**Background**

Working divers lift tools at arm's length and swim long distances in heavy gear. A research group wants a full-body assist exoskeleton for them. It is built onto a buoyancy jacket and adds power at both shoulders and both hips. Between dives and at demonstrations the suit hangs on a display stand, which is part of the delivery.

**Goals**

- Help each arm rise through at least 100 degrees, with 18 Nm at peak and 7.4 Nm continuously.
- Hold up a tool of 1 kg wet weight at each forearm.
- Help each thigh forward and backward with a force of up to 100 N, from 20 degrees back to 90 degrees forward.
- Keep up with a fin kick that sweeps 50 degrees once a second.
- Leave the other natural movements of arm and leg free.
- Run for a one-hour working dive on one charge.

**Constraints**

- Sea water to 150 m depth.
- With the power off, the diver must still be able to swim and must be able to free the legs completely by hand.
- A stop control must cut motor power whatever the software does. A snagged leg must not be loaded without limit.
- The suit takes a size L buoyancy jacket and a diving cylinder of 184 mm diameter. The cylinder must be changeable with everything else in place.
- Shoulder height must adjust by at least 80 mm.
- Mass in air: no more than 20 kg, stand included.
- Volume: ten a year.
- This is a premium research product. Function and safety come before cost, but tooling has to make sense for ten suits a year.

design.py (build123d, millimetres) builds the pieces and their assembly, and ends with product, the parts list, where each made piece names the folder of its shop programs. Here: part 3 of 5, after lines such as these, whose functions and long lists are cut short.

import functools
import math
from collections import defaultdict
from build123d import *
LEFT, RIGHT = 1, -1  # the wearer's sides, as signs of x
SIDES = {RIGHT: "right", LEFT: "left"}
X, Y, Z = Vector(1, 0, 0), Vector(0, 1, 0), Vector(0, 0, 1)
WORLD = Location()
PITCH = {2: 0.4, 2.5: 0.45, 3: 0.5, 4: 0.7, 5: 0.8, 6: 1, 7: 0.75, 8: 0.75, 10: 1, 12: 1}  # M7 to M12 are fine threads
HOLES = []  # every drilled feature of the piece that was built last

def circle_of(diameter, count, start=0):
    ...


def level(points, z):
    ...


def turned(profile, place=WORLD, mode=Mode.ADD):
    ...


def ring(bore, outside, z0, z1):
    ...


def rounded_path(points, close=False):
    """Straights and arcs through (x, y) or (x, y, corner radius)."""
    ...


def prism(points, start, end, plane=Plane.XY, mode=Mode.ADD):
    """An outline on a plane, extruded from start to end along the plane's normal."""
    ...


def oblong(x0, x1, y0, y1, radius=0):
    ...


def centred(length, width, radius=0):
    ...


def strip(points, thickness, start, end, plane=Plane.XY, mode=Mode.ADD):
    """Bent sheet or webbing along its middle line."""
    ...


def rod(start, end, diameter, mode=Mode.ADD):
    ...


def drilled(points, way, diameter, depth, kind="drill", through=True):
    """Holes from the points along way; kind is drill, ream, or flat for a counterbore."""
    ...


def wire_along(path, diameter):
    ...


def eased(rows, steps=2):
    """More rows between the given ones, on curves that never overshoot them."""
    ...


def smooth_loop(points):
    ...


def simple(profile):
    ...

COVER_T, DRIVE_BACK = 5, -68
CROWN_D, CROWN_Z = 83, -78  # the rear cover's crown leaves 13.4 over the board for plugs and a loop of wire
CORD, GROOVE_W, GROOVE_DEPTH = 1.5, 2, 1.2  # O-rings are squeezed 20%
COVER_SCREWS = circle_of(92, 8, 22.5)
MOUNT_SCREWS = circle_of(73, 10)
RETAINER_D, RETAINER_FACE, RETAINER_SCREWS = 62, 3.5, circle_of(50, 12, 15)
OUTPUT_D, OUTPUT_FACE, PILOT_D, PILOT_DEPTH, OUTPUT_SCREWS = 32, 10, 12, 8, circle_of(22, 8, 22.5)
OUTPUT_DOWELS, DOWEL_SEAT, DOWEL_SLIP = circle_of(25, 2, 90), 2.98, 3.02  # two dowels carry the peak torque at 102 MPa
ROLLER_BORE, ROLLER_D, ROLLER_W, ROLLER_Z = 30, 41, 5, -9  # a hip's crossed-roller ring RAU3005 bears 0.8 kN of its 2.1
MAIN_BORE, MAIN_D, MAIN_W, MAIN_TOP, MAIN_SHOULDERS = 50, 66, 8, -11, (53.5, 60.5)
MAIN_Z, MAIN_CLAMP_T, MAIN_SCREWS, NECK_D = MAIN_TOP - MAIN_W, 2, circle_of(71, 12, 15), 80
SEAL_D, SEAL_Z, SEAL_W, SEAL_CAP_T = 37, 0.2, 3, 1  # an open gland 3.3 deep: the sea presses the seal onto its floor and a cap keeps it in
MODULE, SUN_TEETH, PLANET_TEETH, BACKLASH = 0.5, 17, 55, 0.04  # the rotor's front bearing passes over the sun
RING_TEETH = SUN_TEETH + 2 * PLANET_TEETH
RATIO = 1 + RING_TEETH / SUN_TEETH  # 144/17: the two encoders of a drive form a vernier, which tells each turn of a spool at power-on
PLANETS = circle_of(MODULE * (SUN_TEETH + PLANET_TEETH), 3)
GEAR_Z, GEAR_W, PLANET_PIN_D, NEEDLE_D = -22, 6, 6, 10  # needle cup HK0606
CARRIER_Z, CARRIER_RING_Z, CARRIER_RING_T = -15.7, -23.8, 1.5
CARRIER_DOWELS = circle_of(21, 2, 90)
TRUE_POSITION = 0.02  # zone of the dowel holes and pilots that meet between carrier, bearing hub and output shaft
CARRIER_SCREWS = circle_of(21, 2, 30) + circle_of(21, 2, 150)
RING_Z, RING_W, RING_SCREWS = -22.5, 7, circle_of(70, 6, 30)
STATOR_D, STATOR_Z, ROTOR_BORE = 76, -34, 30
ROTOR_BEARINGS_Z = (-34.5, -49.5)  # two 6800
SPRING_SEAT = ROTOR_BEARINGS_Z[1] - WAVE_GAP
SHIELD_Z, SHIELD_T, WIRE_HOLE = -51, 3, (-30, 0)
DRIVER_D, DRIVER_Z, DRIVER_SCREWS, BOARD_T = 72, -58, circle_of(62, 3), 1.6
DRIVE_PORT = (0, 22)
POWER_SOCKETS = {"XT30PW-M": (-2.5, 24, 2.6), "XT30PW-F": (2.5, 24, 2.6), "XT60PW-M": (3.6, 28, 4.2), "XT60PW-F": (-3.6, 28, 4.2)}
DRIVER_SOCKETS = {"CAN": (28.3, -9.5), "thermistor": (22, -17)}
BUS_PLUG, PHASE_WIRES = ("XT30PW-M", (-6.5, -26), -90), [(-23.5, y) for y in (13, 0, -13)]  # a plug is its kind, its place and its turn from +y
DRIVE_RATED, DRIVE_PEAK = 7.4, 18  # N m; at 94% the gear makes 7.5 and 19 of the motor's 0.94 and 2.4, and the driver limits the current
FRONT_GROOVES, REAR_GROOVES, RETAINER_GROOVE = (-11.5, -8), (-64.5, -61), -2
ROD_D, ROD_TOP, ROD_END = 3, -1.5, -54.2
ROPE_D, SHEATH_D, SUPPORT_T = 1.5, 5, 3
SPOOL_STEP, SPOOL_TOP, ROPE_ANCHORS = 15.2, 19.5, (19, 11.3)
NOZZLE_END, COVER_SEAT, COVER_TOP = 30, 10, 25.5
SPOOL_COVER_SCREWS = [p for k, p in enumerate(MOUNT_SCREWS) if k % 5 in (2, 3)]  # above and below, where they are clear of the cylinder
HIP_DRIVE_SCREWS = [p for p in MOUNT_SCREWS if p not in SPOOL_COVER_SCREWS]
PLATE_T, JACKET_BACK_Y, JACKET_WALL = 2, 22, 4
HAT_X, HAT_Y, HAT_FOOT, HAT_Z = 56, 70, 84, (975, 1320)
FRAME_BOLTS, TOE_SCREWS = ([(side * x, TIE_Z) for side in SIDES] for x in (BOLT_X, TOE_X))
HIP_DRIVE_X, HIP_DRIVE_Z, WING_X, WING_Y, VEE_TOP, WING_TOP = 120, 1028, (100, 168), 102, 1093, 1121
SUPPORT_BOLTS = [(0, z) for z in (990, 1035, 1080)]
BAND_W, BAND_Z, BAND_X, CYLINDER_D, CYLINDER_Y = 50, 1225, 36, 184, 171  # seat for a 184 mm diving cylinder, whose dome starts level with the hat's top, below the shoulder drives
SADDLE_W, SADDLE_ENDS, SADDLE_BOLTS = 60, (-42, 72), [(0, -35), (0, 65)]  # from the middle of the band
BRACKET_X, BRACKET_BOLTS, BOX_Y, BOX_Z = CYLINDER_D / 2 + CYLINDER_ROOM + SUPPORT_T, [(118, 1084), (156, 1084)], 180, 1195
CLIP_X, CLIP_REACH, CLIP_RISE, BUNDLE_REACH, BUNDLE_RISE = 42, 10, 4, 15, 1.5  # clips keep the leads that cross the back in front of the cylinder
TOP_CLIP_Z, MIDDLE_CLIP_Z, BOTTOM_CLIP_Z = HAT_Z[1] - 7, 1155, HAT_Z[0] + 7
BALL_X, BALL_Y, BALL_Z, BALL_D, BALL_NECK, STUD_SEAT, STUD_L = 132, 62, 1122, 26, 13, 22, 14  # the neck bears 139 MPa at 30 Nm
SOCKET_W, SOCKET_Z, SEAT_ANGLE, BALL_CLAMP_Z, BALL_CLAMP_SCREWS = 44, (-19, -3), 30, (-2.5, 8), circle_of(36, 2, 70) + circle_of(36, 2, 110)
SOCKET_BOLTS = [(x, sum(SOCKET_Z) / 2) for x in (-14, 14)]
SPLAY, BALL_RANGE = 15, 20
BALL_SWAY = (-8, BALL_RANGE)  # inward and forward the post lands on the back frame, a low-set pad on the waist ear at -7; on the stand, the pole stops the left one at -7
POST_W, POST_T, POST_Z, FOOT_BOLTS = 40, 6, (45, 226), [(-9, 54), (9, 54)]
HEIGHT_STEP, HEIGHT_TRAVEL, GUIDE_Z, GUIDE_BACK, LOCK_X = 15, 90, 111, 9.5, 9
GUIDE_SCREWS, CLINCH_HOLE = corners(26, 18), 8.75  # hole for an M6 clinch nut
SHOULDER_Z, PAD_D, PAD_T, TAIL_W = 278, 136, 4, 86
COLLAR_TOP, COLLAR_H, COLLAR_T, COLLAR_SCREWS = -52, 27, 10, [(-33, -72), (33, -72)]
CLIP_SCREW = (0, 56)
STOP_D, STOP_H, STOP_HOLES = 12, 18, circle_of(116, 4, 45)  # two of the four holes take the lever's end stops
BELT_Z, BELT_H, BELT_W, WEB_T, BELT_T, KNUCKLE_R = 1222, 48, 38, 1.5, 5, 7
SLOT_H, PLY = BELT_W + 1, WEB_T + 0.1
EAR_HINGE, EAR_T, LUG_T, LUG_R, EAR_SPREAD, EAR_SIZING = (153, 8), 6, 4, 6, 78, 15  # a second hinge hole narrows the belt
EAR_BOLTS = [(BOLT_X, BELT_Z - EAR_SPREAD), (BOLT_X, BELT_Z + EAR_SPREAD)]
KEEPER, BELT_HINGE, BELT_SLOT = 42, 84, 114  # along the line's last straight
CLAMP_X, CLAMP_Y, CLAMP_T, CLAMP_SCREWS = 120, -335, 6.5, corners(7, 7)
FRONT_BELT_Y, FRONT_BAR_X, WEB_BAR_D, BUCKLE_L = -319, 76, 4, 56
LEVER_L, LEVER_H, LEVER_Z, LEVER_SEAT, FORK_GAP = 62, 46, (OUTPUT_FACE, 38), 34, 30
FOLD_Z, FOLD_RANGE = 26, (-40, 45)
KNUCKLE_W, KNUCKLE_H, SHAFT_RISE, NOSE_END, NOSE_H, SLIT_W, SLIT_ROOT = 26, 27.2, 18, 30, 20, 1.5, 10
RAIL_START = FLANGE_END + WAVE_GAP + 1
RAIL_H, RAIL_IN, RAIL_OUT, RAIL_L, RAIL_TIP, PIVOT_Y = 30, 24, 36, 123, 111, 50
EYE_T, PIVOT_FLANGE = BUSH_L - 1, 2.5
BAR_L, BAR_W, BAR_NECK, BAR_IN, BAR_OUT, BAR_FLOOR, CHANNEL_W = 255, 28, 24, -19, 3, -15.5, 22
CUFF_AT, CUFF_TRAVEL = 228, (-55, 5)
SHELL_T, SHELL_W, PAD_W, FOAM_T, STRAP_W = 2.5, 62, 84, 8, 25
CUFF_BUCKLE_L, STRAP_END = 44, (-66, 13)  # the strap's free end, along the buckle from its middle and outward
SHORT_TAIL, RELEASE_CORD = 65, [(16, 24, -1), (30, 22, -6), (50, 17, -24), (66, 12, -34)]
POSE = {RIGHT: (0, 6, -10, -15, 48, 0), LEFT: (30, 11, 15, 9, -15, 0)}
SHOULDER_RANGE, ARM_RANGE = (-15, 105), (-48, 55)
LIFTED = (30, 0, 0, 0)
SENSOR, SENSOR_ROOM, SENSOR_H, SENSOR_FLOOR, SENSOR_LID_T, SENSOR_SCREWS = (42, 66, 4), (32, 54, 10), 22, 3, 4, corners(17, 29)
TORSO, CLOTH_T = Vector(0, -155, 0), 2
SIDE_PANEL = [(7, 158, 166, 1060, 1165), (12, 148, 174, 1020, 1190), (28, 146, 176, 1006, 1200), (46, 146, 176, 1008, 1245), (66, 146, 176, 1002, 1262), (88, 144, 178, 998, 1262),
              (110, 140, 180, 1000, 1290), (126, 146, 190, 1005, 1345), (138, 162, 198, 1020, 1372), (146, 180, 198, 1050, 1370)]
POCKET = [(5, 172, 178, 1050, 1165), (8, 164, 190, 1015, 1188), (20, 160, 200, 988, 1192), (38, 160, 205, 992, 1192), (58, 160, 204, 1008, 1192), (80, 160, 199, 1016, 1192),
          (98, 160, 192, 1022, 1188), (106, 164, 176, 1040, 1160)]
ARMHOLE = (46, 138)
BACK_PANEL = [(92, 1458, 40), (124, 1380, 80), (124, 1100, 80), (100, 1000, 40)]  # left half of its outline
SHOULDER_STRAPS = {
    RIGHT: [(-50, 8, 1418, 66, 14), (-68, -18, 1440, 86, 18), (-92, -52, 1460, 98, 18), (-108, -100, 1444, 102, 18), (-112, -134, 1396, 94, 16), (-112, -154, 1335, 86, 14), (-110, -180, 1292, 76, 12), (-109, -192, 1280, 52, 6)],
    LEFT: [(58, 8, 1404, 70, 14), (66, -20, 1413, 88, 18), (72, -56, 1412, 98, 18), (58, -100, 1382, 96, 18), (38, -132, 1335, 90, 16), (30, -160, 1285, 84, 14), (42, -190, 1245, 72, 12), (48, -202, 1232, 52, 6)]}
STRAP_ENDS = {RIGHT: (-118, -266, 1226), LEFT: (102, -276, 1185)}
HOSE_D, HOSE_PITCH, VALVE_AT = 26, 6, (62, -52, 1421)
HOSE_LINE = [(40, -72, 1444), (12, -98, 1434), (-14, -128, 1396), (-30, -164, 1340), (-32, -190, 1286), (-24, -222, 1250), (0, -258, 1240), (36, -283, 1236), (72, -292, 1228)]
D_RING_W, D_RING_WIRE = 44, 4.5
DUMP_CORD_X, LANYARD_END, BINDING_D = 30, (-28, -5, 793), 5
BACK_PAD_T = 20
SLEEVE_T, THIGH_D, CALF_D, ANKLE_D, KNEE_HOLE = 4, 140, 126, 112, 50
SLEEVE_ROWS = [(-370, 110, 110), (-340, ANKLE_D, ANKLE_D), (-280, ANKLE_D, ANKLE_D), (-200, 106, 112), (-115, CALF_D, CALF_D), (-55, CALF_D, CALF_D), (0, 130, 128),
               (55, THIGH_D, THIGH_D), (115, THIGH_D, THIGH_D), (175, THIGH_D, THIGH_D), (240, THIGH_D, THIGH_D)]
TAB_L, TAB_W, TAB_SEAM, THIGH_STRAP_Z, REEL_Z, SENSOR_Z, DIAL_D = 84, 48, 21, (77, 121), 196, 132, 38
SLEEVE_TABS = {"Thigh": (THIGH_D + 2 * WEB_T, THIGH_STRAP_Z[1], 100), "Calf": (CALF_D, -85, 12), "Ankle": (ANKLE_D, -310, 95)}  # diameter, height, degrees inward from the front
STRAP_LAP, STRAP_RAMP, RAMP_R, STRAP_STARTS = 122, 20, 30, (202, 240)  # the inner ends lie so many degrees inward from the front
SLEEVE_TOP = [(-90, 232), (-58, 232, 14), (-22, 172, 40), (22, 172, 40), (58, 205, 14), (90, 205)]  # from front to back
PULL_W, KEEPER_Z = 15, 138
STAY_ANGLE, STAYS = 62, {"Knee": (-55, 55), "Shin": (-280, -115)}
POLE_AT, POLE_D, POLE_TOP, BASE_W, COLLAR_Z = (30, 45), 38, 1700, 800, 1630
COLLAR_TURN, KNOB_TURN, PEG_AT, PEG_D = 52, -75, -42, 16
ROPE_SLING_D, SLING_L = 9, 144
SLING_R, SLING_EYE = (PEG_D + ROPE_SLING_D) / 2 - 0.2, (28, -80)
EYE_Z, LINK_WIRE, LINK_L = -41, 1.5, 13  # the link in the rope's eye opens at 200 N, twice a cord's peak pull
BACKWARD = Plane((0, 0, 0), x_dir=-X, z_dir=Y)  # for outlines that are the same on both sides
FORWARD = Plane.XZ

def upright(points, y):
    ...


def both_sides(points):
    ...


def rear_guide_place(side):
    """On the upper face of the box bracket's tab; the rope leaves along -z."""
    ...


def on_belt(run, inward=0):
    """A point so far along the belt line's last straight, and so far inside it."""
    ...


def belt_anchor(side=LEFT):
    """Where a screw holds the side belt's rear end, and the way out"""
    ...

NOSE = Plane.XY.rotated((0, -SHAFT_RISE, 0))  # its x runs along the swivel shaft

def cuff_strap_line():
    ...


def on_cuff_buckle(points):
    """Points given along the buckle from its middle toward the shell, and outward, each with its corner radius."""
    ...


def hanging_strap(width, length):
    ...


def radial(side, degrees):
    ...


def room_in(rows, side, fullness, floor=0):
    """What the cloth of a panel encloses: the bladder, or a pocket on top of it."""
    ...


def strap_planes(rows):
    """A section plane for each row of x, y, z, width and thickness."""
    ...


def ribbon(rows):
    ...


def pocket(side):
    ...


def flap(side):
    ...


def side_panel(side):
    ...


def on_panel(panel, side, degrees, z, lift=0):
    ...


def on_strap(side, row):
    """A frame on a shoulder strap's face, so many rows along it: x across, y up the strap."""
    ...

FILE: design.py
def d_ring_places():
    """Steel rings on the straps and under the pockets, then the plastic ones on the pockets."""
    steel = [on_strap(side, row) * Pos(0, 0, 3) * Rot(-8, 0, 0) for side, row in ((RIGHT, 3.4), (RIGHT, 5), (LEFT, 5.2))]
    steel += [facing(TORSO + radial(side, 24) * 181 + Z * 985, radial(side, 24), Z.cross(radial(side, 24))) for side in SIDES]
    return steel, [facing(on_panel(pocket, side, 42, 1085, 4), radial(side, 42), Z.cross(radial(side, 42))) for side in SIDES]


def dump_knob_place():
    return on_strap(RIGHT, 5.5) * Pos(DUMP_CORD_X, 0, 6) * Rot(-90, 0, 0)


def strap_buckle_place(side):
    start, end = Vector(*SHOULDER_STRAPS[side][-1][:3]), Vector(STRAP_ENDS[side])
    way = (end - start).normalized()
    return facing(start + way * 26, way.cross(X), way) * Pos(0, 0, 6.5)

def make_jacket():
    with BuildPart() as jacket:
        prism(both_sides(BACK_PANEL), -16, JACKET_BACK_Y, BACKWARD)
        fillet(jacket.edges().filter_by(Plane.XZ), 12)
        prism(oblong(-87, 87, 1089, 1341, 17), -16, JACKET_BACK_Y - JACKET_WALL, BACKWARD, Mode.SUBTRACT)  # seat of the inner plate
        drilled(upright(FRAME_BOLTS + both_sides(EAR_BOLTS), JACKET_BACK_Y), -Y, 6, JACKET_WALL)
        for side in SIDES:
            add(side_panel(side))
            add(pocket(side))
            add(flap(side))
            add(ribbon(SHOULDER_STRAPS[side]))
            start, end = Vector(*SHOULDER_STRAPS[side][-1][:3]), Vector(STRAP_ENDS[side])
            prism(centred(BELT_W, 3), -10, (end - start).length + 8, Plane(start, x_dir=(end - start).cross(X).cross(end - start), z_dir=end - start))
            tab = Plane(on_panel(pocket, side, 42, 1085), x_dir=radial(side, 42), z_dir=radial(side, 42).cross(Z))
            prism([(-6, 0), (4, 0), (7.5, 60, 80), (6, 100, 10), (-6, 108)], -17, 17, tab)
        for place in sum(d_ring_places(), []):
            rod(spot(place, (-15, 0, 0)), spot(place, (15, 0, 0)), 11)
            rod(spot(place, (-24, 0, 0)), spot(place, (24, 0, 0)), D_RING_WIRE + 0.2, Mode.SUBTRACT)
        strip([(-70, -296), (0, -305, 200), (70, -296)], 5, 1050, 1150)  # cummerbund
        strip([(-301, 1060), (-288, 1010, 60), (-292, 950)], 3, 8, 52, Plane.YZ)  # loose end of the waist strap
        with Locations(sling_place() * Pos(0, -SLING_L - SLING_R + ROPE_SLING_D / 2 + 2.8 - 17) * Rot(0, 90, 0)):
            Torus(17, 3)  # carrying loop
        with BuildPart(mode=Mode.SUBTRACT):  # bladder
            prism([(x - math.copysign(6, x), z - math.copysign(6, z - 1200), r) for x, z, r in both_sides(BACK_PANEL)], CLOTH_T - 16, JACKET_BACK_Y - CLOTH_T, BACKWARD)
            prism(oblong(-89, 89, 1087, 1343, 19), -16, JACKET_BACK_Y, BACKWARD, Mode.SUBTRACT)
        add([room for side in SIDES for room in (room_in(SIDE_PANEL[:-1], side, 4), room_in(POCKET, side, 2.2, 178))], mode=Mode.SUBTRACT)
    return jacket.part


def make_back_pad():
    with BuildPart() as pad:
        back = JACKET_BACK_Y - JACKET_WALL - PLATE_T
        prism(oblong(-86, 86, 1090, 1340, 16), back - BACK_PAD_T, back, BACKWARD)
        drilled(upright(FRAME_BOLTS + both_sides(EAR_BOLTS), back), -Y, 14.5, BACK_PAD_T)
    return pad.part


def make_waist_strap_loop():
    with BuildPart() as loop:
        strip([(-66, 1000), (-62, 950, 20), (-18, 950, 20), (-22, 1030)], 2, 288, 318, FORWARD)
    return loop.part


def make_piping(panel, side, course):
    return wire_along(Edge.make_spline([on_panel(panel, side, *station, 1.2) for station in course]), 3.4)


def make_strap_binding(side, edge):
    rows = eased(SHOULDER_STRAPS[side])
    hem = [plane.from_local_coords((edge * (row[3] / 2 + 1.5), 0)) for plane, row in zip(strap_planes(rows), rows)]
    return wire_along(Edge.make_spline(hem[3:-2]), BINDING_D)


def make_armhole_binding(side):
    rows = [row for row in eased(SIDE_PANEL) if ARMHOLE[0] <= row[0] <= ARMHOLE[1]]
    return wire_along(Edge.make_spline([TORSO + radial(side, degrees) * (inner + outer) / 2 + Z * (top + 1.5) for degrees, inner, outer, _, top in rows]), BINDING_D)


def make_strap_piping():
    return wire_along(Edge.make_three_point_arc((-35, 3, 0), (0, 0, 1.2), (35, -3, 0)), 3.4)


def make_d_ring():
    half = D_RING_W / 2
    return wire_along(rounded_path([(-half, 0, 5), (-half, -38, half - 0.5), (half, -38, half - 0.5), (half, 0, 5)], close=True), D_RING_WIRE)


def hose_path():
    return Edge.make_spline([Vector(p) for p in HOSE_LINE])


def make_hose():
    path = hose_path()
    ribs = round(path.length / HOSE_PITCH)
    stations = [((k + part) / ribs, d) for k in range(ribs) for part, d in ((0, HOSE_D - 6), (0.25, HOSE_D), (0.75, HOSE_D))] + [(1, HOSE_D - 6)]
    across = Vector(-1, 1, -1)
    return Solid.make_loft([Wire.make_circle(d / 2, Plane(path @ t, x_dir=across.cross(path % t), z_dir=path % t)) for t, d in stations], ruled=True)


def make_shoulder_valve():
    """Elbow and dump valve above a ribbed ring nut."""
    mouth, way = hose_path() @ 0 - Vector(VALVE_AT), hose_path() % 0
    with BuildPart() as valve:
        turned([(0, 0), (62, 0), (62, 3), (52, 3), (52, 12, 2), (32, 12), (32, 34, 6), (0, 34)])
        with Locations((0, 0, 6)), PolarLocations(26, 12):
            Box(5, 4, 8)
        rod(mouth - way * 28, mouth, HOSE_D + 1)
        with Locations(facing(mouth - way * 5, way)):  # the hose's nut
            Cylinder(HOSE_D / 2 + 2.5, 8)
            with PolarLocations(HOSE_D / 2 + 2.5, 10):
                Box(2.4, 3, 7)
    return valve.part


def make_inflator():
    """Power inflator with its button and mouthpiece; it leaves the hose behind the belt and lies on the left pocket."""
    mouth, way = hose_path() @ 1, hose_path() % 1
    with BuildPart() as inflator:
        add(wire_along(Edge.make_spline([mouth, Vector(92, -299, 1200), Vector(102, -326, 1180)], tangents=[way, Vector(0.3, -1, -0.3)]), 20))
        rod((88, -334, 1180), (140, -310, 1176), 27)
        rod((102, -328, 1179), (99, -352, 1177), 20)
        rod((130, -316, 1177), (139, -334, 1176), 15)
    return inflator.part


def make_pull_knob():
    return simple([(0, 0), (8, 0, 1), (18, -20, 3), (0, -20)])


def make_hose_coupling():
    return simple([(0, 0), (9, 0, 1), (9, 14), (14, 14, 1), (14, 30, 1), (11, 30), (11, 36), (16, 36, 1), (16, 50, 1), (0, 50)])


# ---------------------------------------------------------------- legs

def sleeve_body(inset, overrun=0):
    rows = eased(SLEEVE_ROWS)
    rows[0][0] -= overrun
    rows[-1][0] += overrun
    return Solid.make_loft([smooth_loop([Vector(x * (w / 2 - inset), y * (d / 2 - inset), z) for x, y in circle_of(2, 16, 40)]) for z, w, d in rows])


def make_sleeve():
    with BuildPart() as sleeve:
        add(sleeve_body(0))
        for name in ("Calf", "Ankle"):
            diameter, z, _ = SLEEVE_TABS[name]
            turned([(0, z - 25), (diameter + 5, z - 25, 1), (diameter + 5, z + 25, 1), (0, z + 25)])
        with BuildPart():  # patella ring
            rod((0, -90, 0), (0, -40, 0), KNEE_HOLE + 22)
            Cylinder(69.5, 100, mode=Mode.INTERSECT)
        add(sleeve_body(SLEEVE_T, 1), mode=Mode.SUBTRACT)
        prism([(-90, 250), *SLEEVE_TOP, (90, 250)], -90, 90, Plane.YZ, Mode.SUBTRACT)
        prism(oblong(0, 120, -275, -122, 30), -90, 90, Plane.YZ, Mode.SUBTRACT)  # open behind the calf
        prism(oblong(36, 120, -45, 30, 25), -90, 90, Plane.YZ, Mode.SUBTRACT)  # and behind the knee
        rod((0, -90, 0), (0, 0, 0), KNEE_HOLE, Mode.SUBTRACT)
    return sleeve.part


def bound_edge(points):
    """Binding round an opening; its two ends meet in a butt seam."""
    return wire_along(smooth_loop(points).edge().trim(0.002, 0.998), BINDING_D)


def make_top_binding():
    top, r = rounded_path(SLEEVE_TOP), (THIGH_D - SLEEVE_T) / 2
    height = lambda y: next(p.Y for edge in top.edges() for p in edge.find_intersection_points(Edge.make_line((y, 0), (y, 300))))
    return bound_edge([Vector(x, y, height(y) + 2) for x, y in circle_of(2 * r, 24, 90)])


def make_knee_binding():
    return bound_edge([Vector(x, -math.sqrt((THIGH_D / 2 + 1.5) ** 2 - x ** 2), z) for x, z in circle_of(KNEE_HOLE + BINDING_D, 12, -90)])


def make_stay(name):
    (bottom, top), out = STAYS[name], radial(LEFT, STAY_ANGLE)
    return wire_along(Edge.make_spline([Vector(out.X * (w / 2 + 1.5), out.Y * (d / 2 + 1.5), z) for z, w, d in eased(SLEEVE_ROWS) if bottom <= z <= top]), BINDING_D)


def tab_radius(name):
    return SLEEVE_TABS[name][0] / 2 + (0 if name == "Thigh" else 2.5)


def make_sleeve_tab(name, width=TAB_W):
    """A thigh tab is sewn over the end of its strap."""
    with BuildPart() as tab:
        turned(ring(2 * tab_radius(name), 2 * tab_radius(name) + 5, -TAB_W, TAB_W))
        prism(centred(TAB_L, width, 18), 0, 100, FORWARD, Mode.INTERSECT)
        if name == "Thigh":
            with BuildPart(mode=Mode.SUBTRACT):
                Cylinder(tab_radius(name) + PLY, 2 * TAB_W)
                prism(oblong(TAB_L / 2 - TAB_SEAM, TAB_L, -TAB_W, TAB_W), 0, 100, FORWARD, Mode.INTERSECT)
    return tab.part


def make_tab_binding(name):
    edge = rounded_path([(TAB_L / 2 - 14, TAB_W / 2), (-TAB_L / 2, TAB_W / 2, 18), (-TAB_L / 2, -TAB_W / 2, 18), (TAB_L / 2 - 14, -TAB_W / 2)])
    points = [edge @ (k / 24) for k in range(25)]
    return wire_along(Edge.make_spline([Vector(p.X, -math.sqrt((tab_radius(name) + 3.6) ** 2 - p.X ** 2), p.Y) for p in points]), 3.4)


def round_thigh(tangents, radii):
    """A path that touches each (degrees from the front, distance from the leg's axis) in turn, with a radius between each two."""
    path = []
    for (a, near), (b, far), radius in zip(tangents, tangents[1:], radii):
        turn = math.radians(b - a)
        corner = radial(LEFT, a) * near + radial(LEFT, a + 90) * ((far - near * math.cos(turn)) / math.sin(turn))
        path.append((corner.X, corner.Y, radius))
    first, last = (tuple(radial(LEFT, degrees) * distance)[:2] for degrees, distance in (tangents[0], tangents[-1]))
    return [first, *path, last]


def thigh_strap_line():
    r = (THIGH_D + WEB_T) / 2
    tangents = [((360 - STRAP_RAMP) * k / 4, r) for k in range(5)] + [(360, r + PLY), (360 + STRAP_LAP, r + PLY)]
    return round_thigh(tangents, [r] * 4 + [RAMP_R, r + PLY])


def make_thigh_strap():
    """Loop-faced webbing, bar-tacked to the sleeve under the front anchor only, so that the sleeve stretches beneath it."""
    with BuildPart() as strap:
        strip(thigh_strap_line(), WEB_T, -BELT_W / 2, BELT_W / 2)
    return strap.part


def make_anchor_keeper():
    """It holds the front anchor strap down on the upper thigh strap."""
    r = THIGH_D / 2 + 1.5 * WEB_T
    with BuildPart() as keeper:
        strip(round_thigh([(-27, r), (0, r + WEB_T), (27, r), (56, r)], [4, 4, r - 10]), WEB_T, -PULL_W / 2, PULL_W / 2)
    return keeper.part


def make_pull_end():
    return hanging_strap(PULL_W, 50)


def make_anchor_strap():
    return hanging_strap(STRAP_W, 80)


def make_strap_slider():
    return wire_along(rounded_path(centred(32, 16, 4), close=True), 3.5)


def make_reel_base():
    with BuildPart() as base:
        prism([(-21, -50, 5), (21, -50, 5), (25, 34, 23), (-25, 34, 23)], 0, 4)
        turned([(0, 0), (DIAL_D + 4, 0), (DIAL_D + 2, 9), (10, 9), (10, 14), (0, 14)])
        for y in (-42, -31):
            prism(oblong(-14, 14, y - 2.5, y + 2.5, 1), 0, 4, mode=Mode.SUBTRACT)
        for recess in ((-6, 6, 14, 27), (-6, 6, -6, 8), (-15, -11, -20, 16), (11, 15, -20, 16)):
            prism(oblong(*recess, 1), 0, 2, mode=Mode.SUBTRACT)
    return base.part


def make_reel_dial():
    with BuildPart() as dial:
        turned([(10.1, 9.1), (DIAL_D, 9.1), (DIAL_D, 18, 2), (24, 18), (22, 20), (0, 20), (0, 14.1), (10.1, 14.1)])
        with Locations((0, 0, 14)), PolarLocations(DIAL_D / 2 + 0.6, 18):
            Cylinder(1.6, 12, mode=Mode.SUBTRACT)
    return dial.part


def make_sensor_pocket():
    """Stretch cloth round three sides of the case and under it, cut small so that it grips."""
    x, depth, bottom = (SENSOR[0] + WEB_T) / 2 - 0.2, SENSOR_H + SENSOR_LID_T + WEB_T / 2, -(SENSOR[1] + WEB_T) / 2
    with BuildPart() as pouch:
        strip([(-x, -3), (-x, depth, 2.5), (x, depth, 2.5), (x, -3)], WEB_T, bottom + 4, 24, BACKWARD)
        strip([(0, depth), (bottom, depth, 2.5), (bottom, 0)], WEB_T, -16, 16, Plane.YZ)
    return pouch.part


def make_rope_end():
    """Swaged eye in a shrink sleeve."""
    with BuildPart() as end:
        turned([(0, 0), (4, 0), (9, -8), (9, -30, 2), (0, -30)])
        with Locations(Pos(0, 0, EYE_Z + 6) * Rot(90, 0, 0)):
            Torus(6, 1.3)
        rod((0, 0, 0), (0, 0, -32), 2, Mode.SUBTRACT)
    return end.part


def make_cord_link():
    return wire_along(rounded_path([(0, 5.6, 2.1), (-7.5, -LINK_L, 2.1), (7.5, -LINK_L, 2.1)], close=True), LINK_WIRE)


# ---------------------------------------------------------------- display stand

def make_stand_base():
    """A welded cross of 30 x 20 x 2 tube round the pole's socket, with a hole for a floor screw at the end of each leg.
    150 N on a raised arm bend a leg with at most 124 MPa and the pole with 173."""
    end, legs = BASE_W / 2 - 40, [Plane.XY.rotated((0, 0, turn)) for turn in range(0, 360, 90)]
    with BuildPart() as base:
        turned([(0, 0), (POLE_D + 6, 0), (POLE_D + 6, 108, 1), (0, 108)])
        for leg in legs:
            prism(oblong(12, end, -10, 10), 0, 30, leg)
            prism(oblong(end - 2, BASE_W / 2, -20, 20, 8), 0, 5, leg)
        for leg in legs:
            prism(oblong(POLE_D / 2 + 7, end - 2, -8, 8), 2, 28, leg, Mode.SUBTRACT)
        drilled(level(circle_of(BASE_W - 40, 4), 5), -Z, 9, 5)
        rod((0, 0, 24), (0, 0, 110), POLE_D, Mode.SUBTRACT)
        rod((0, 0, -1), (0, 0, 20), POLE_D, Mode.SUBTRACT)
    return base.part


def make_stand_pole():
    return simple([(POLE_D - 3, 24), (POLE_D, 24), (POLE_D, POLE_TOP, 2), (0, POLE_TOP), (0, POLE_TOP - 3), (POLE_D - 3, POLE_TOP - 3)])


def make_stand_collar():
    with BuildPart() as collar:
        turned([(POLE_D, -9), (54, -9, 2), (54, 9, 2), (POLE_D, 9)])
        rod(X.rotate(Axis.Z, KNOB_TURN) * 22, X.rotate(Axis.Z, KNOB_TURN) * 42, 14)
        rod((-22, 0, 0), (PEG_AT - 10, 0, 0), PEG_D)
    return collar.part


def make_stand_knob():
    with BuildPart() as knob:
        turned([(0, 42), (18, 42), (18, 50), (46, 52, 3), (46, 72, 6), (0, 72)])
        with Locations((0, 0, 62)), PolarLocations(28, 5):
            Cylinder(9, 30, mode=Mode.SUBTRACT)
    return knob.part


def make_carabiner():
    return wire_along(rounded_path([(-9, 8.3, 8.3), (9, 8.3, 8.3), (22, -66, 17), (-22, -66, 17)], close=True), 8)


def collar_place():
    return Pos(*POLE_AT, COLLAR_Z) * Rot(0, 0, COLLAR_TURN)


def sling_place():
    return collar_place() * facing((PEG_AT, 0, 0), X, Y)


def make_sling():
    """A rope loop with two knots and an eye for the carabiner."""
    with BuildPart() as sling:
        add(wire_along(rounded_path(oblong(-SLING_R, SLING_R, -SLING_L - SLING_R, SLING_R, SLING_R), close=True), ROPE_SLING_D))
        for y in (-54, -134):
            turned([(0, -11), (22, -11, 5), (22, 11, 5), (0, 11)], facing((SLING_R, y, 0), Y))
        with Locations(SLING_EYE):
            Torus(9, ROPE_SLING_D / 2 - 0.3)
    return sling.part


def make_sling_end():
    return simple([(0, 0), (ROPE_SLING_D, 0), (16, 12), (14, 22, 3), (0, 22)])


# ---------------------------------------------------------------- standard parts

def hexagon(across, z0, z1, mode=Mode.ADD):
    prism(circle_of(across / math.cos(math.radians(30)), 6), z0, z1, mode=mode)


def make_cap_screw(size, length):
    head, key = {2: (3.8, 1.5), 2.5: (4.5, 2), 3: (5.5, 2.5), 4: (7, 3), 5: (8.5, 4), 6: (10, 5)}[size]
    with BuildPart() as screw:
        turned([(0, -length), (size, -length), (size, 0), (head, 0), (head, size, size / 10), (0, size)])
        hexagon(key, 0.45 * size, size, Mode.SUBTRACT)
    return screw.part


def make_button_screw(size, length):
    head, key = {2.5: (4.7, 1.5), 3: (5.7, 2), 4: (7.6, 2.5), 5: (9.5, 3), 6: (10.5, 4)}[size]
    with BuildPart() as screw:
        turned([(0, -length), (size, -length), (size, 0), (head, 0), (0.9 * head, 0.22 * size), (1.3 * key, 0.55 * size), (0, 0.55 * size)])
        hexagon(key, 0.2 * size, size, Mode.SUBTRACT)
    return screw.part


def make_countersunk_screw(size, length):
    with BuildPart() as screw:
        turned([(0, -length), (size, -length, size / 10), (size, -0.62 * size), (2.24 * size, 0), (0, 0)])
        hexagon(size - 2, -0.4 * size, 0, Mode.SUBTRACT)
    return screw.part


def make_lock_nut(size):
    across, body, height = {3: (5.5, 2.4, 4), 4: (7, 3.2, 5), 5: (8, 4.7, 6.2), 6: (10, 5.2, 7)}[size]
    with BuildPart() as nut:
        hexagon(across, 0, body)
        turned([(0, body), (0.94 * across, body), (0.8 * across, height), (0, height)])
        Hole(size / 2)
    return nut.part


def make_ring(bore, outside, length):
    return simple(ring(bore, outside, 0, length))


def make_wave_washer(bore, outside, gap):
    """Three waves, 0.3 higher than the gap that it sits in."""
    swing = gap / 2
    crest = lambda radius, lift: smooth_loop([Vector(x * radius, y * radius, lift + swing * (1 + math.cos(k * math.pi / 4))) for k, (x, y) in enumerate(circle_of(2, 24))])
    return Solid.extrude(Face.make_surface_from_curves(crest(bore / 2, -0.15).edge(), crest(outside / 2, -0.15).edge()), (0, 0, 0.3))


def make_dowel(diameter, length):
    return simple([(0, 0), (diameter, 0, 0.3), (diameter, length, 0.3), (0, length)])


def make_flanged_bush(bore, outside, flange, length):
    """The flange lies on z = 0."""
    return simple([(bore, 1 - length), (outside, 1 - length, 0.3), (outside, 0), (flange, 0), (flange, 1), (bore, 1, 0.6)])


def make_grommet():
    return simple([(6, -0.8), (12, -0.8), (12, 0), (10, 0), (10, SHIELD_T), (12, SHIELD_T), (12, SHIELD_T + 0.8), (6, SHIELD_T + 0.8)])


def make_fold_screw():
    """Both bushes of the knuckle run on its ground shoulder."""
    with BuildPart() as screw:
        turned([(0, -54.5), (5, -54.5), (5, -45), (5.98, -45), (5.98, 0), (10, 0), (10, 4.5, 0.5), (0, 4.5)])
        hexagon(3, 2, 4.5, Mode.SUBTRACT)
    return screw.part


def make_o_ring(bore):
    with BuildPart() as seal:
        Torus((bore + CORD) / 2, CORD / 2)
    return seal.part


def make_bulkhead_fitting(bore, cap, height):
    """M10 x 1 with a face O-ring under its hexagon: penetrator, test plug or switch."""
    with BuildPart() as fitting:
        turned([(0, -5), (10, -5), (10, 5), (cap, 5), (cap, height, 1.5), (0, height)])
        hexagon(13, 0, 4)
        if bore:
            hexagon(12, 6, height - 3)
            Hole(bore / 2)
    return fitting.part


def make_hose_clip():
    with BuildPart() as clip:
        prism(centred(30, 20, 2), -2, 0)
        prism(centred(10, 14), -9, 0)
        rod((0, -7, -22), (0, 7, -22), HOSE_D + 5)
        rod((0, -7, -22), (0, 7, -22), HOSE_D, Mode.SUBTRACT)
        prism(centred(40, 20), -40, -30, mode=Mode.SUBTRACT)
    return clip.part


# ---------------------------------------------------------------- placing, joining and ordering

PLACES, BODIES, THREADS = defaultdict(list), defaultdict(list, frame=[]), {}
JOINS, JOINTS, STOPS, COUPLES, DRIVES, TOOLS, CABLES, ORDER = [], [], [], [], [], [], [], []
PLUS, MINUS, PHASE, SIGNAL = (2, "red rubber"), (2, "black rubber"), (2.4, "yellow rubber"), (1.5, "grey rubber")
MAIN_PLUS, MAIN_MINUS = (3.6, "red rubber"), (3.6, "black rubber")  # 2.5 mm2 in silicone
PLUG_ROOM = 12  # a signal wire runs so high over its board: 7.3 of socket and plug, and its bend


def spot(place, point=(0, 0, 0)):
    return (place * Pos(point)).position


def heading(place, way):
    return (spot(place, way) - spot(place)).normalized()


def facing(point, way, across=None):
    return Plane(point, x_dir=across, z_dir=way).location


def listed(vector):
    return [round(v, 5) for v in vector]


def put(piece, place=WORLD, body="frame"):
    PLACES[piece].append(place)
    BODIES[body].append(f"{piece}-{len(PLACES[piece])}")
    return BODIES[body][-1]


def join(kind, first, *others):
    JOINS.extend([first, other, kind] for other in others)


def step(what, way=None, travel=40, **more):
    route = {"from": listed(way), "travel": travel} if way is not None else {}
    return {"put": [what] if isinstance(what, str) else list(what), **route, **more}


def screws(piece, place, points, way, body="frame", travel=20):
    """Fasteners at the points with their heads toward way, and the step that puts them in."""
    return step([put(piece, place * facing(p, way), body) for p in points], heading(place, way), travel)


def group(name, *steps):
    ORDER.append({"group": name, "steps": list(steps)})
    return "@" + name


def joint(kind, name, on, moves, place, way=Z, **more):
    JOINTS.append({"name": name, "type": kind, "on": on, "moves": moves, "at": listed(spot(place)), "axis": listed(heading(place, way)), **more})


hinge, slide = functools.partial(joint, "hinge"), functools.partial(joint, "slide")


def along(body, place, *points):
    return [(body, spot(place, p)) for p in points]


def cable(diameter, finish, *stations, dressed=False):
    """A free cable sweeps through its stations; a dressed wire keeps its long runs straight."""
    points = [p for _, p in stations]
    runs = [(b - a).normalized() for a, b in zip(points, points[1:])]
    spans = [(b - a).length for a, b in zip(points, points[1:])]
    ways = [runs[0], *((a if p > q else b) if dressed else (a * q + b * p).normalized() for a, b, p, q in zip(runs, runs[1:], spans, spans[1:])), runs[-1]]
    CABLES.append({"d": diameter, "finish": finish, "through": [[body, listed(p), listed(way)] for (body, p), way in zip(stations, ways)]})


def board_lead(body, place, kind, course, pad, face, room):
    """A wire inside a case: along its course, over the board's parts at that much room, and down onto its pad or socket."""
    last, end = Vector(*course[-1][:2], face + room), Vector(*pad, face + room)
    bend = (end - last).normalized() * min(abs(room), 0.4 * (end - last).length)
    cable(*kind, *along(body, place, *course, last + bend, end - bend, (*pad, face)), dressed=True)


def into_plug(plug, pole, face):
    """The last points of the plus (1) or minus (-1) wire: into its plug, through the socket and onto its pin."""
    kind, at, turn = plug
    plus, length, height = POWER_SOCKETS[kind]
    return [spot(Pos(*at, face) * Rot(0, 0, turn), (pole * plus, y, z)) for y, z in ((length, height), (length - 4, height), (2 * height, height), (0, 0))]


def copies(piece, make, *sizes):
    HOLES.clear()
    shape = make(*sizes)
    THREADS[piece] = [thread(False, h["d"], h["at"], Vector(h["at"]) + Vector(h["way"]) * h["depth"]) for h in HOLES if h["kind"] == "tap"]
    return [place * shape for place in PLACES[piece]]


def thread(male, size, start, end):
    return {"male": male, "d": size, "pitch": PITCH[size], "from": listed(start), "to": listed(end)}


def made(folder, material, finish, **more):
    return {"folder": folder, "material": material, "finish": finish, **more}


def bought(name, material, finish, grams, **more):
    return {"bought": name, "material": material, "finish": finish, "grams": grams, **more}


def with_threads(pieces):
    return {name: {**entry, "threads": entry.get("threads", []) + THREADS[name]} if THREADS[name] else entry for name, entry in pieces.items()}


def placed_closely(points, z, diameter):
    return [{"at": [round(x, 3), round(y, 3), z], "d": round(diameter, 2), "position": TRUE_POSITION} for x, y in points]


def build_drive(name, face, fixed, output, turn=0, setback=0):
    """One sealed drive with its mounting face at face, built aside as a group; the joint called name turns its output.
    A shoulder's gearing and motor are set back behind its larger bearing. Gives the two halves of its motor."""
    rotor, out, place = f"{name} rotor", heading(face, Z), face * Pos(0, 0, -setback)
    frames = {fixed: place, output: place * Rot(0, 0, turn), rotor: place * Rot(0, 0, RATIO * turn)}
    on = lambda piece, z=0, body=fixed: put(piece, frames[body] * Pos(0, 0, z), body)
    each = lambda piece, points, z, body: [put(piece, frames[body] * Pos(*p), body) for p in level(points, z)]

    retainer, shaft, carrier = on("Seal retainer", setback), on("Output shaft", setback, output), on("Carrier", 0, output)
    if setback:
        rings = [on("Shoulder bearing outer ring", MAIN_Z + setback), on("Shoulder bearing inner ring", MAIN_Z + setback, output)]
        hub = on("Bearing hub", setback, output)
        bearing = [step(on("Shoulder cover", setback)), step(group(f"{name} bearing", step(hub), step(rings, -out)), -out),
                   step(on("Bearing clamp", MAIN_Z - MAIN_CLAMP_T + setback), -out), screws("Button screw M2.5x8", face, level(MAIN_SCREWS, MAIN_Z - MAIN_CLAMP_T), -Z, fixed)]
    else:
        rings, hub = [on("Output bearing outer ring", ROLLER_Z), on("Output bearing inner ring", ROLLER_Z, output)], shaft
        bearing = [step(on("Gear cover")), step(rings, out)]
    dowels, pins = each(f"Dowel 3x{8 + setback}", CARRIER_DOWELS, ROLLER_Z - 4, output), each("Dowel 6x12", PLANETS, CARRIER_RING_Z, output)
    cage, stem, magnet = on("Carrier ring", CARRIER_RING_Z, output), on("Encoder rod", 0, output), on("Output magnet", ROD_END - 2, output)
    planets = []
    for k, (x, y) in enumerate(PLANETS, 1):
        station = math.degrees(math.atan2(y, x))
        body, seat = f"{name} planet {k}", frames[output] * Pos(x, y, GEAR_Z) * Rot(0, 0, station - (station + turn) * RING_TEETH / PLANET_TEETH)
        planets.append((put("Planet", seat, body), put("Needle bearing", seat, body)))
        join("press", *planets[-1])
        hinge(body, output, body, seat)
    drivers = each("Dowel 3x8", OUTPUT_DOWELS, OUTPUT_FACE - 4 + setback, output)
    join("press", hub, rings[1])
    join("press", shaft, *dowels, *drivers)
    join("press", carrier, *pins)
    join("press", cage, *pins)
    join("glue", stem, hub, magnet)
    gland = group(f"{name} seal", step(retainer), step(on("Shaft seal", SEAL_Z + setback), out), step(on("O-ring 38x1.5", RETAINER_GROOVE + setback), -out))
    head = group(f"{name} gear head", *bearing, step(shaft, out), step(drivers, out), step(gland, out), step(on("Seal cap", RETAINER_FACE + setback), out),
                 screws("Screw M3x10", face, level(RETAINER_SCREWS, RETAINER_FACE + SEAL_CAP_T), Z, fixed), step(dowels, -out), step(carrier, -out),
                 screws(f"Screw M3x{8 + setback}", frames[output], level(CARRIER_SCREWS, CARRIER_Z + 3.2), -Z, output), step(pins, -out),
                 *(step(group(f"{name} planet {k}", step(wheel), step(cup, -out)), -out) for k, (wheel, cup) in enumerate(planets, 1)),
                 step(cage, -out), step(stem, -out), step(magnet, -out), *(step(on("O-ring 79x1.5", z), -out, 60) for z in FRONT_GROOVES[::-1]))

    housing, stator, annulus, shield = on("Drive housing"), on("Stator"), on("Ring gear", RING_Z), on("End shield")
    sun, magnets, target = on("Rotor shaft", 0, rotor), on("Rotor", -46, rotor), on("Rotor magnet", -55, rotor)
    bearings = [[on("Rotor bearing outer ring", z), on("Rotor bearing inner ring", z, rotor)] for z in ROTOR_BEARINGS_Z]
    join("glue", housing, stator)
    join("glue", sun, magnets, target)
    join("press", sun, *(pair[1] for pair in bearings))
    spindle = group(f"{name} spindle", step(sun), step(magnets, -out), step(bearings[0], out), step(bearings[1], -out), step(target, -out))
    lid = group(f"{name} lid", step(on("Rear cover")), *(step(on("O-ring 79x1.5", z), out) for z in REAR_GROOVES),
                screws("Alloy penetrator", place, [(*DRIVE_PORT, CROWN_Z)], -Z, fixed))
    rear = group(f"{name} shield", step(shield), step(put("Grommet", place * Pos(*WIRE_HOLE, SHIELD_Z - SHIELD_T), fixed), -out))
    flipped = place * Pos(0, 0, DRIVER_Z) * Rot(180, 0, 0)
    board = put("Driver board", flipped, fixed)
    group(f"{name} drive", step(housing), step(stator, -out, 60), step(annulus, out), screws("Button screw M3x12", place, level(RING_SCREWS, RING_Z + RING_W), Z, fixed),
          step(spindle, -out, 70), step(on("Bearing spring", SPRING_SEAT), -out), step(rear, -out),
          step(board, -out), screws("Screw M3x8", place, level(DRIVER_SCREWS, DRIVER_Z - BOARD_T), -Z, fixed),
          step(head, out, 70), screws("Screw M3x8", place, level(COVER_SCREWS, -3.1), Z, fixed),
          step(lid, -out), screws("Screw M3x10", place, level(COVER_SCREWS, DRIVE_BACK - COVER_T), -Z, fixed))

    hinge(rotor, fixed, rotor, place * Pos(0, 0, STATOR_Z))
    for k, (wheel, _) in enumerate(planets, 1):
        COUPLES.append({"follows": f"{name} planet {k}", "drive": name, "ratio": -RING_TEETH / PLANET_TEETH, "between": [wheel, annulus], "planet": True})
    COUPLES.append({"follows": rotor, "drive": name, "ratio": RATIO, "between": [sun, planets[0][0]], "planet": True})
    for kind, (u, v), pad in zip((PHASE, PHASE, PHASE, SIGNAL), circle_of(3.5, 4, 90), PHASE_WIRES + [DRIVER_SOCKETS["thermistor"]]):
        board_lead(fixed, flipped, kind, [(WIRE_HOLE[0] - u, v, z) for z in (DRIVER_Z - SHIELD_Z - 1, BOARD_T)], pad, BOARD_T, 6 if kind == PHASE else PLUG_ROOM)
    port = lambda x: (DRIVE_PORT[0] + x, -DRIVE_PORT[1], DRIVER_Z - CROWN_Z - COVER_T)
    for kind, pole in ((PLUS, 1), (MINUS, -1)):  # the loop lets the cover lie beside the housing while the plugs go in
        loop = level([(-pole, -12), (2 - pole, 6), (14, 12 + pole), (27 + pole, 2), (28 - pole, -16)], BOARD_T + 9)
        cable(*kind, *along(fixed, flipped, port(-pole), *loop, *into_plug(BUS_PLUG, pole, BOARD_T)))
    board_lead(fixed, flipped, SIGNAL, [port(0), *level([(-5, -10), (-2, 12), (14, 18)], BOARD_T + PLUG_ROOM)], DRIVER_SOCKETS["CAN"], BOARD_T, PLUG_ROOM)
    return [stator, magnets]


def bolted(screw, size, place, points, way, grip, body="frame"):
    """Through bolts with their heads at the points, and lock nuts behind the grip."""
    return [screws(screw, place, points, way, body, grip + 20), screws(f"Lock nut M{size}", place, [Vector(p) - way * grip for p in points], -way, body, 12)]


def hip_drive_place(side):
    return facing((side * HIP_DRIVE_X, WING_Y, HIP_DRIVE_Z), Y, side * X)


def ball_place(side):
    return Pos(side * BALL_X, BALL_Y, BALL_Z)

def build_back():
    """Outer and support plate with the ball sockets and hip drives; gives the outer plate and the hip motors."""
    outer, motors = put("Outer plate"), {}
    saddle = facing((0, HAT_Y, BAND_Z), Y, -X)
    steps = [step(put("Support plate"))]
    for side, hand in SIDES.items():
        place, spool = hip_drive_place(side), f"{hand} spool"
        hinge(spool, "frame", spool, place)
        motors[side] = build_drive(spool, place, "frame", spool)
        steps += [step(put(f"{hand.title()} box bracket"), Y),
                  *bolted("Button screw M4x12", 4, WORLD, [(side * x, WING_Y + 2 * SUPPORT_T, z) for x, z in BRACKET_BOLTS], Y, 2 * SUPPORT_T),
                  step(f"@{spool} drive", -Y), screws("Screw M3x8", place, level(HIP_DRIVE_SCREWS, SUPPORT_T), Z), step(put("Spool", place * Rot(0, 0, 180), spool), Y),
                  screws("Screw M3x16", place, level(OUTPUT_SCREWS, SPOOL_TOP), Z, spool),
                  step(put("Spool cover", place * Rot(0, 0, 90 + 90 * side)), Y), screws("Screw M3x16", place, level(SPOOL_COVER_SCREWS, COVER_SEAT), Z, travel=35),
                  screws("Rear guide", rear_guide_place(side), [(0, 0, 0)], Z)]
    clips = []
    for piece, z, up in (("Bundle clip", TOP_CLIP_Z, 1), ("Lead clip", MIDDLE_CLIP_Z, 1), ("Bundle clip", BOTTOM_CLIP_Z, -1)):
        clips += [step([put(piece, facing((side * CLIP_X, HAT_Y, z), Y, -up * X)) for side in SIDES], Y),
                  *bolted("Screw M4x8", 4, WORLD, upright(both_sides([(CLIP_X, z)]), HAT_Y + 0.8), Y, PLATE_T + 0.8)]
    band, buckle = put("Cylinder band", Pos(0, 0, BAND_Z)), put("Cam buckle", Pos(0, CYLINDER_Y + CYLINDER_D / 2 + WEB_T + 2, BAND_Z))
    join("sew", band, buckle)
    sockets = [put("Ball socket", ball_place(side) * Pos(0, 0, sum(SOCKET_Z) * (side == RIGHT)) * Rot(0, 90 - 90 * side, 0)) for side in SIDES]
    group("back", step(outer), step(sockets, Y, 60), screws("Button screw M5x12", WORLD, upright(TOE_SCREWS, HAT_Y - PLATE_T), -Y), *clips,
          step(group("support", *steps), Y, 80), *bolted("Button screw M5x12", 5, WORLD, upright(SUPPORT_BOLTS, HAT_Y + SUPPORT_T), Y, SUPPORT_T + PLATE_T),
          step(put("Cylinder saddle", saddle), Y), *bolted("Button screw M4x12", 4, saddle, level(SADDLE_BOLTS, 5), Z, 5 + PLATE_T), step(buckle, Y), step(band, in_place="threaded"))
    return outer, motors


def build_belt():
    waist, steps = Pos(0, 0, BELT_Z), []
    buckle, webbing = put("Belt buckle", facing((0, FRONT_BELT_Y, BELT_Z), -Y, X)), []
    for side, hand in SIDES.items():
        turned_over = waist * Rot(0, 90 - 90 * side, 0)
        flank, front = put(f"{hand.title()} side plate", waist), put(f"{hand.title()} front plate", waist)
        clamp, (pin_x, pin_y) = waist * Pos(side * CLAMP_X, CLAMP_Y), on_belt(BELT_HINGE, KNUCKLE_R)
        side_belt, front_belt = put("Side belt", turned_over), put("Adjusting belt" if side == LEFT else "Front belt", turned_over * Pos(0, FRONT_BELT_Y))
        steps += [step(flank, side * X), *bolted("Screw M5x65", 5, waist, [(side * EAR_HINGE[0], EAR_HINGE[1], BELT_H / 2 + LUG_T)], Z, BELT_H + 2 * LUG_T),
                  step(front, -Y), *bolted("Screw M5x55", 5, waist, [(side * pin_x, pin_y, BELT_H / 2)], Z, BELT_H),
                  step(put("Front guide", front_guide_place(side)), -Y), step(put("Sheath clamp", clamp), -Y), screws("Clamp screw", clamp, upright(CLAMP_SCREWS, -CLAMP_T), -Y)]
        webbing += [side_belt, front_belt]
    steps += [step(buckle, -Y), step(webbing, in_place="threaded")]
    for point, out in map(belt_anchor, SIDES):
        steps += bolted("Button screw M4x12", 4, waist, [point], out, WEB_T + BELT_T)
    seat, run = Vector(on_belt(BELT_HINGE, -WEB_T)), Vector(on_belt(1)) - Vector(on_belt(0))
    slider = put("Belt slider", waist * facing(seat, Z.cross(run), run))
    join("sew", side_belt, slider)  # the left belt runs through its slider
    keepers = [put("Belt keeper", waist * Rot(0, 90 - 90 * side, 0) * facing(on_belt(KEEPER), run, Z.cross(run))) for side in SIDES]
    for keeper, belt in zip(keepers, webbing[::2]):
        join("sew", keeper, belt)
    return steps + [step(slider, Z.cross(run)), step(keepers, in_place="wound")]


def arm_places(side, pose):
    """Frames of post, extension, drive, lever, knuckle, swivel shaft, rail, bar and cuff."""
    height, shoulder, fold, swivel, swing, turn = pose
    post = ball_place(side) * Rot(0, 0, side * SPLAY)
    extension = post * Pos(0, 0, height)
    drive = extension * Pos(0, -POST_T / 2, SHOULDER_Z) * Rot(90, 0, 0)
    lever = drive * Rot(0, 0, 90 + side * (shoulder - 90))
    knuckle = lever * Pos(LEVER_L, 0, FOLD_Z) * Rot(-90 * side, 0, 0) * Rot(0, 0, -side * fold) * Pos(0, 0, (KNUCKLE_H + 2.1 - FORK_GAP) / 2)
    shaft = knuckle * NOSE.location
    rail = shaft * Pos(RAIL_START, 0, 0) * Rot(90 + side * (90 - swivel), 0, 0)
    bar = rail * facing((RAIL_IN - PIVOT_FLANGE - 1, PIVOT_Y, 0), X, side * Z) * Rot(0, 0, -side * swing)
    cuff = bar * Pos(CUFF_AT, 0, BAR_IN) * Rot(0, 0, turn)
    return post, extension, drive, lever, knuckle, shaft, rail, bar, cuff


def about(limits, now):
    return [limit - now for limit in limits]


def arm_lifted(side, but=None):
    """The moves that take the hanging cuff away from the jacket."""
    moves = zip(("shoulder", "fold", "swivel", "arm"), (side, 1, 1, 1), LIFTED, POSE[side][1:])
    return {f"{SIDES[side]} {name}": sense * (to - now) for name, sense, to, now in moves if name != but}


def build_post(side):
    hand, height = SIDES[side], POSE[side][0]
    post, extension, drive = arm_places(side, POSE[side])[:3]
    lower, upper, lock, front = f"{hand} post", f"{hand} extension", f"{hand} height bolt", heading(post, -Y)
    stud, bar = put("Ball stud", post, lower), put("Post", post, lower)
    guide = extension * Pos(0, 0, GUIDE_Z)
    clamp = put("Ball clamp", ball_place(side))
    # The ball is set to the wearer and then locked: four screws draw the clamp down with 10 kN, which holds 60 Nm against the 30 Nm of a raised arm.
    # The stud is tightened on its hexagon to 40 Nm, with thread locker.
    joint("ball", f"{hand} ball", "frame", lower, post, range={"tilt": sorted(side * v for v in BALL_SWAY), "lean": list(BALL_SWAY), "turn": [-BALL_RANGE, BALL_RANGE]},
          after=arm_lifted(side), holds_by=[clamp, stud])
    slide(f"{hand} height", lower, upper, guide, range=about((0, HEIGHT_TRAVEL), height), after={lock: 17 * 360})
    joint("screw", lock, upper, lock, guide * Pos(LOCK_X, -POST_T / 2 - PAD_T, 0), Y, pitch=PITCH[6], range=[0, 17 * 360], comes_out=True)
    keeper, bolt = screws("Screw M4x12", guide, [(-LOCK_X, GUIDE_BACK, 0)], Y, upper), screws("Screw M6x16", guide, [(LOCK_X, POST_T / 2, 0)], Y, lock)
    pad, nut = put("Extension pad", drive, upper), put("Clinch nut M6", drive * Pos(LOCK_X, GUIDE_Z - SHOULDER_Z, PAD_T), upper)
    join("press", pad, nut)
    JOINTS[-2]["holds_by"] = [pad, bar]
    hinge(f"{hand} shoulder", upper, f"{hand} lever", drive, Z, range=sorted(side * v for v in about(SHOULDER_RANGE, POSE[side][1])))
    motor = build_drive(f"{hand} shoulder", drive, upper, f"{hand} lever", side * POSE[side][1], MAIN_W)
    DRIVES.append({"joint": f"{hand} shoulder", "by": motor, "rated": DRIVE_RATED, "peak": DRIVE_PEAK, "speed": 120, "brake": False})
    seats = [(side * x, y) for x, y in STOP_HOLES[::-2]]
    stops = [put("Lever stop", drive * Pos(*seat, PAD_T), upper) for seat in seats]
    STOPS.extend({"joint": f"{hand} shoulder", "at": side * end, "between": [f"Lever-{len(PLACES['Post'])}", stop]} for end, stop in zip(about(SHOULDER_RANGE, POSE[side][1]), stops))
    mast = group(f"{hand} mast", step(bar), step(put("Post foot", post, lower), -front), screws("Button screw M5x12", post, upright(FOOT_BOLTS, -POST_T / 2), -Y, lower),
                 step(group(f"{hand} ball", step(stud), step(clamp, Z)), -Z), step(group(f"{hand} pad", step(pad), step(nut, front)), front), step(put("Post guide", guide, upper), -front),
                 screws("Button screw M4x12", guide, upright(GUIDE_SCREWS, -POST_T / 2 - PAD_T), -Y, upper), keeper, bolt,
                 step(put("Pad collar", drive * Pos(0, 0, PAD_T), upper), front), screws("Button screw M4x8", drive, level(COLLAR_SCREWS, PAD_T + 4), Z, upper),
                 step(put("Lead clip", drive * Pos(*CLIP_SCREW, PAD_T), upper), front), screws("Button screw M4x8", drive, [(*CLIP_SCREW, PAD_T + 0.8)], Z, upper),
                 step(stops, front), screws("Button screw M6x12", drive, level(seats, 0), -Z, upper),
                 step(f"@{hand} shoulder drive", -front), screws("Screw M3x10", drive, level(MOUNT_SCREWS, PAD_T), Z, upper))
    locking = [step(put("Screw M4x20", ball_place(side) * Pos(x, y, BALL_CLAMP_Z[1])), path=[[0, 0, 22], [0, math.copysign(60, y), 0]]) for x, y in BALL_CLAMP_SCREWS]
    return [screws("Button screw M6x20", ball_place(side), upright(SOCKET_BOLTS, WING_Y + 2 * SUPPORT_T - BALL_Y), Y, travel=25), step(mast, Z), *locking]


def build_cuff(side):
    body, cuff = f"{SIDES[side]} cuff", arm_places(side, POSE[side])[-1]
    shell, pad, strap = (put(piece, cuff, body) for piece in ("Cuff shell", "Cuff pad", "Cuff strap"))
    line = [Vector(p[0], 0, p[1]) for p in cuff_strap_line()]
    way = (line[-1] - line[-2]).normalized()
    middle, free_end = (Vector(x, 0, z) for x, z in on_cuff_buckle([(0, 0), STRAP_END]))
    buckle = put("Cuff buckle", cuff * facing(middle, Y.cross(way), -way), body)
    plumb = lambda point, turn, slant=0: Pos(spot(cuff, point)) * Rot(0, -side * slant, 0) * Rot(0, 0, side * turn)
    long_tail, hanger = put("Long tail", plumb(free_end, 60, 3), body), plumb(line[1] * 0.75 + line[2] * 0.25, 30, 8)
    cable(3, "#c8202c fabric", *along(body, cuff, *RELEASE_CORD))
    short_tail, hook = put("Short tail", hanger, body), put("Snap hook", hanger * Pos(0, 0, -SHORT_TAIL), body)
    join("glue", pad, shell)  # self-adhesive hook-and-loop tape, which peels off for the pivot's screw
    join("glue", pad, strap)  # one patch of that tape by the strap's fixed end; beyond it the strap slides on the pad, whose ends pass over each other
    tails = [long_tail, short_tail] + ([put("Loose tail", plumb(line[0] * 0.3 + line[1] * 0.7, 50, -10), body)] if side == RIGHT else [])
    join("sew", strap, *tails)  # the long tail is the pull on the strap's free end
    join("sew", short_tail, hook)
    TOOLS.append({"on": shell, "at": listed(spot(cuff, (0, 0, -55))), "payload_kg": 1})
    return shell, [step(pad, heading(cuff, -Z)), step(buckle, heading(cuff, Y)), step(strap, in_place="threaded"),
                   step(put("Buckle loop", cuff, body), in_place="threaded"), step(tails, in_place="threaded"), step(hook, -Z)]
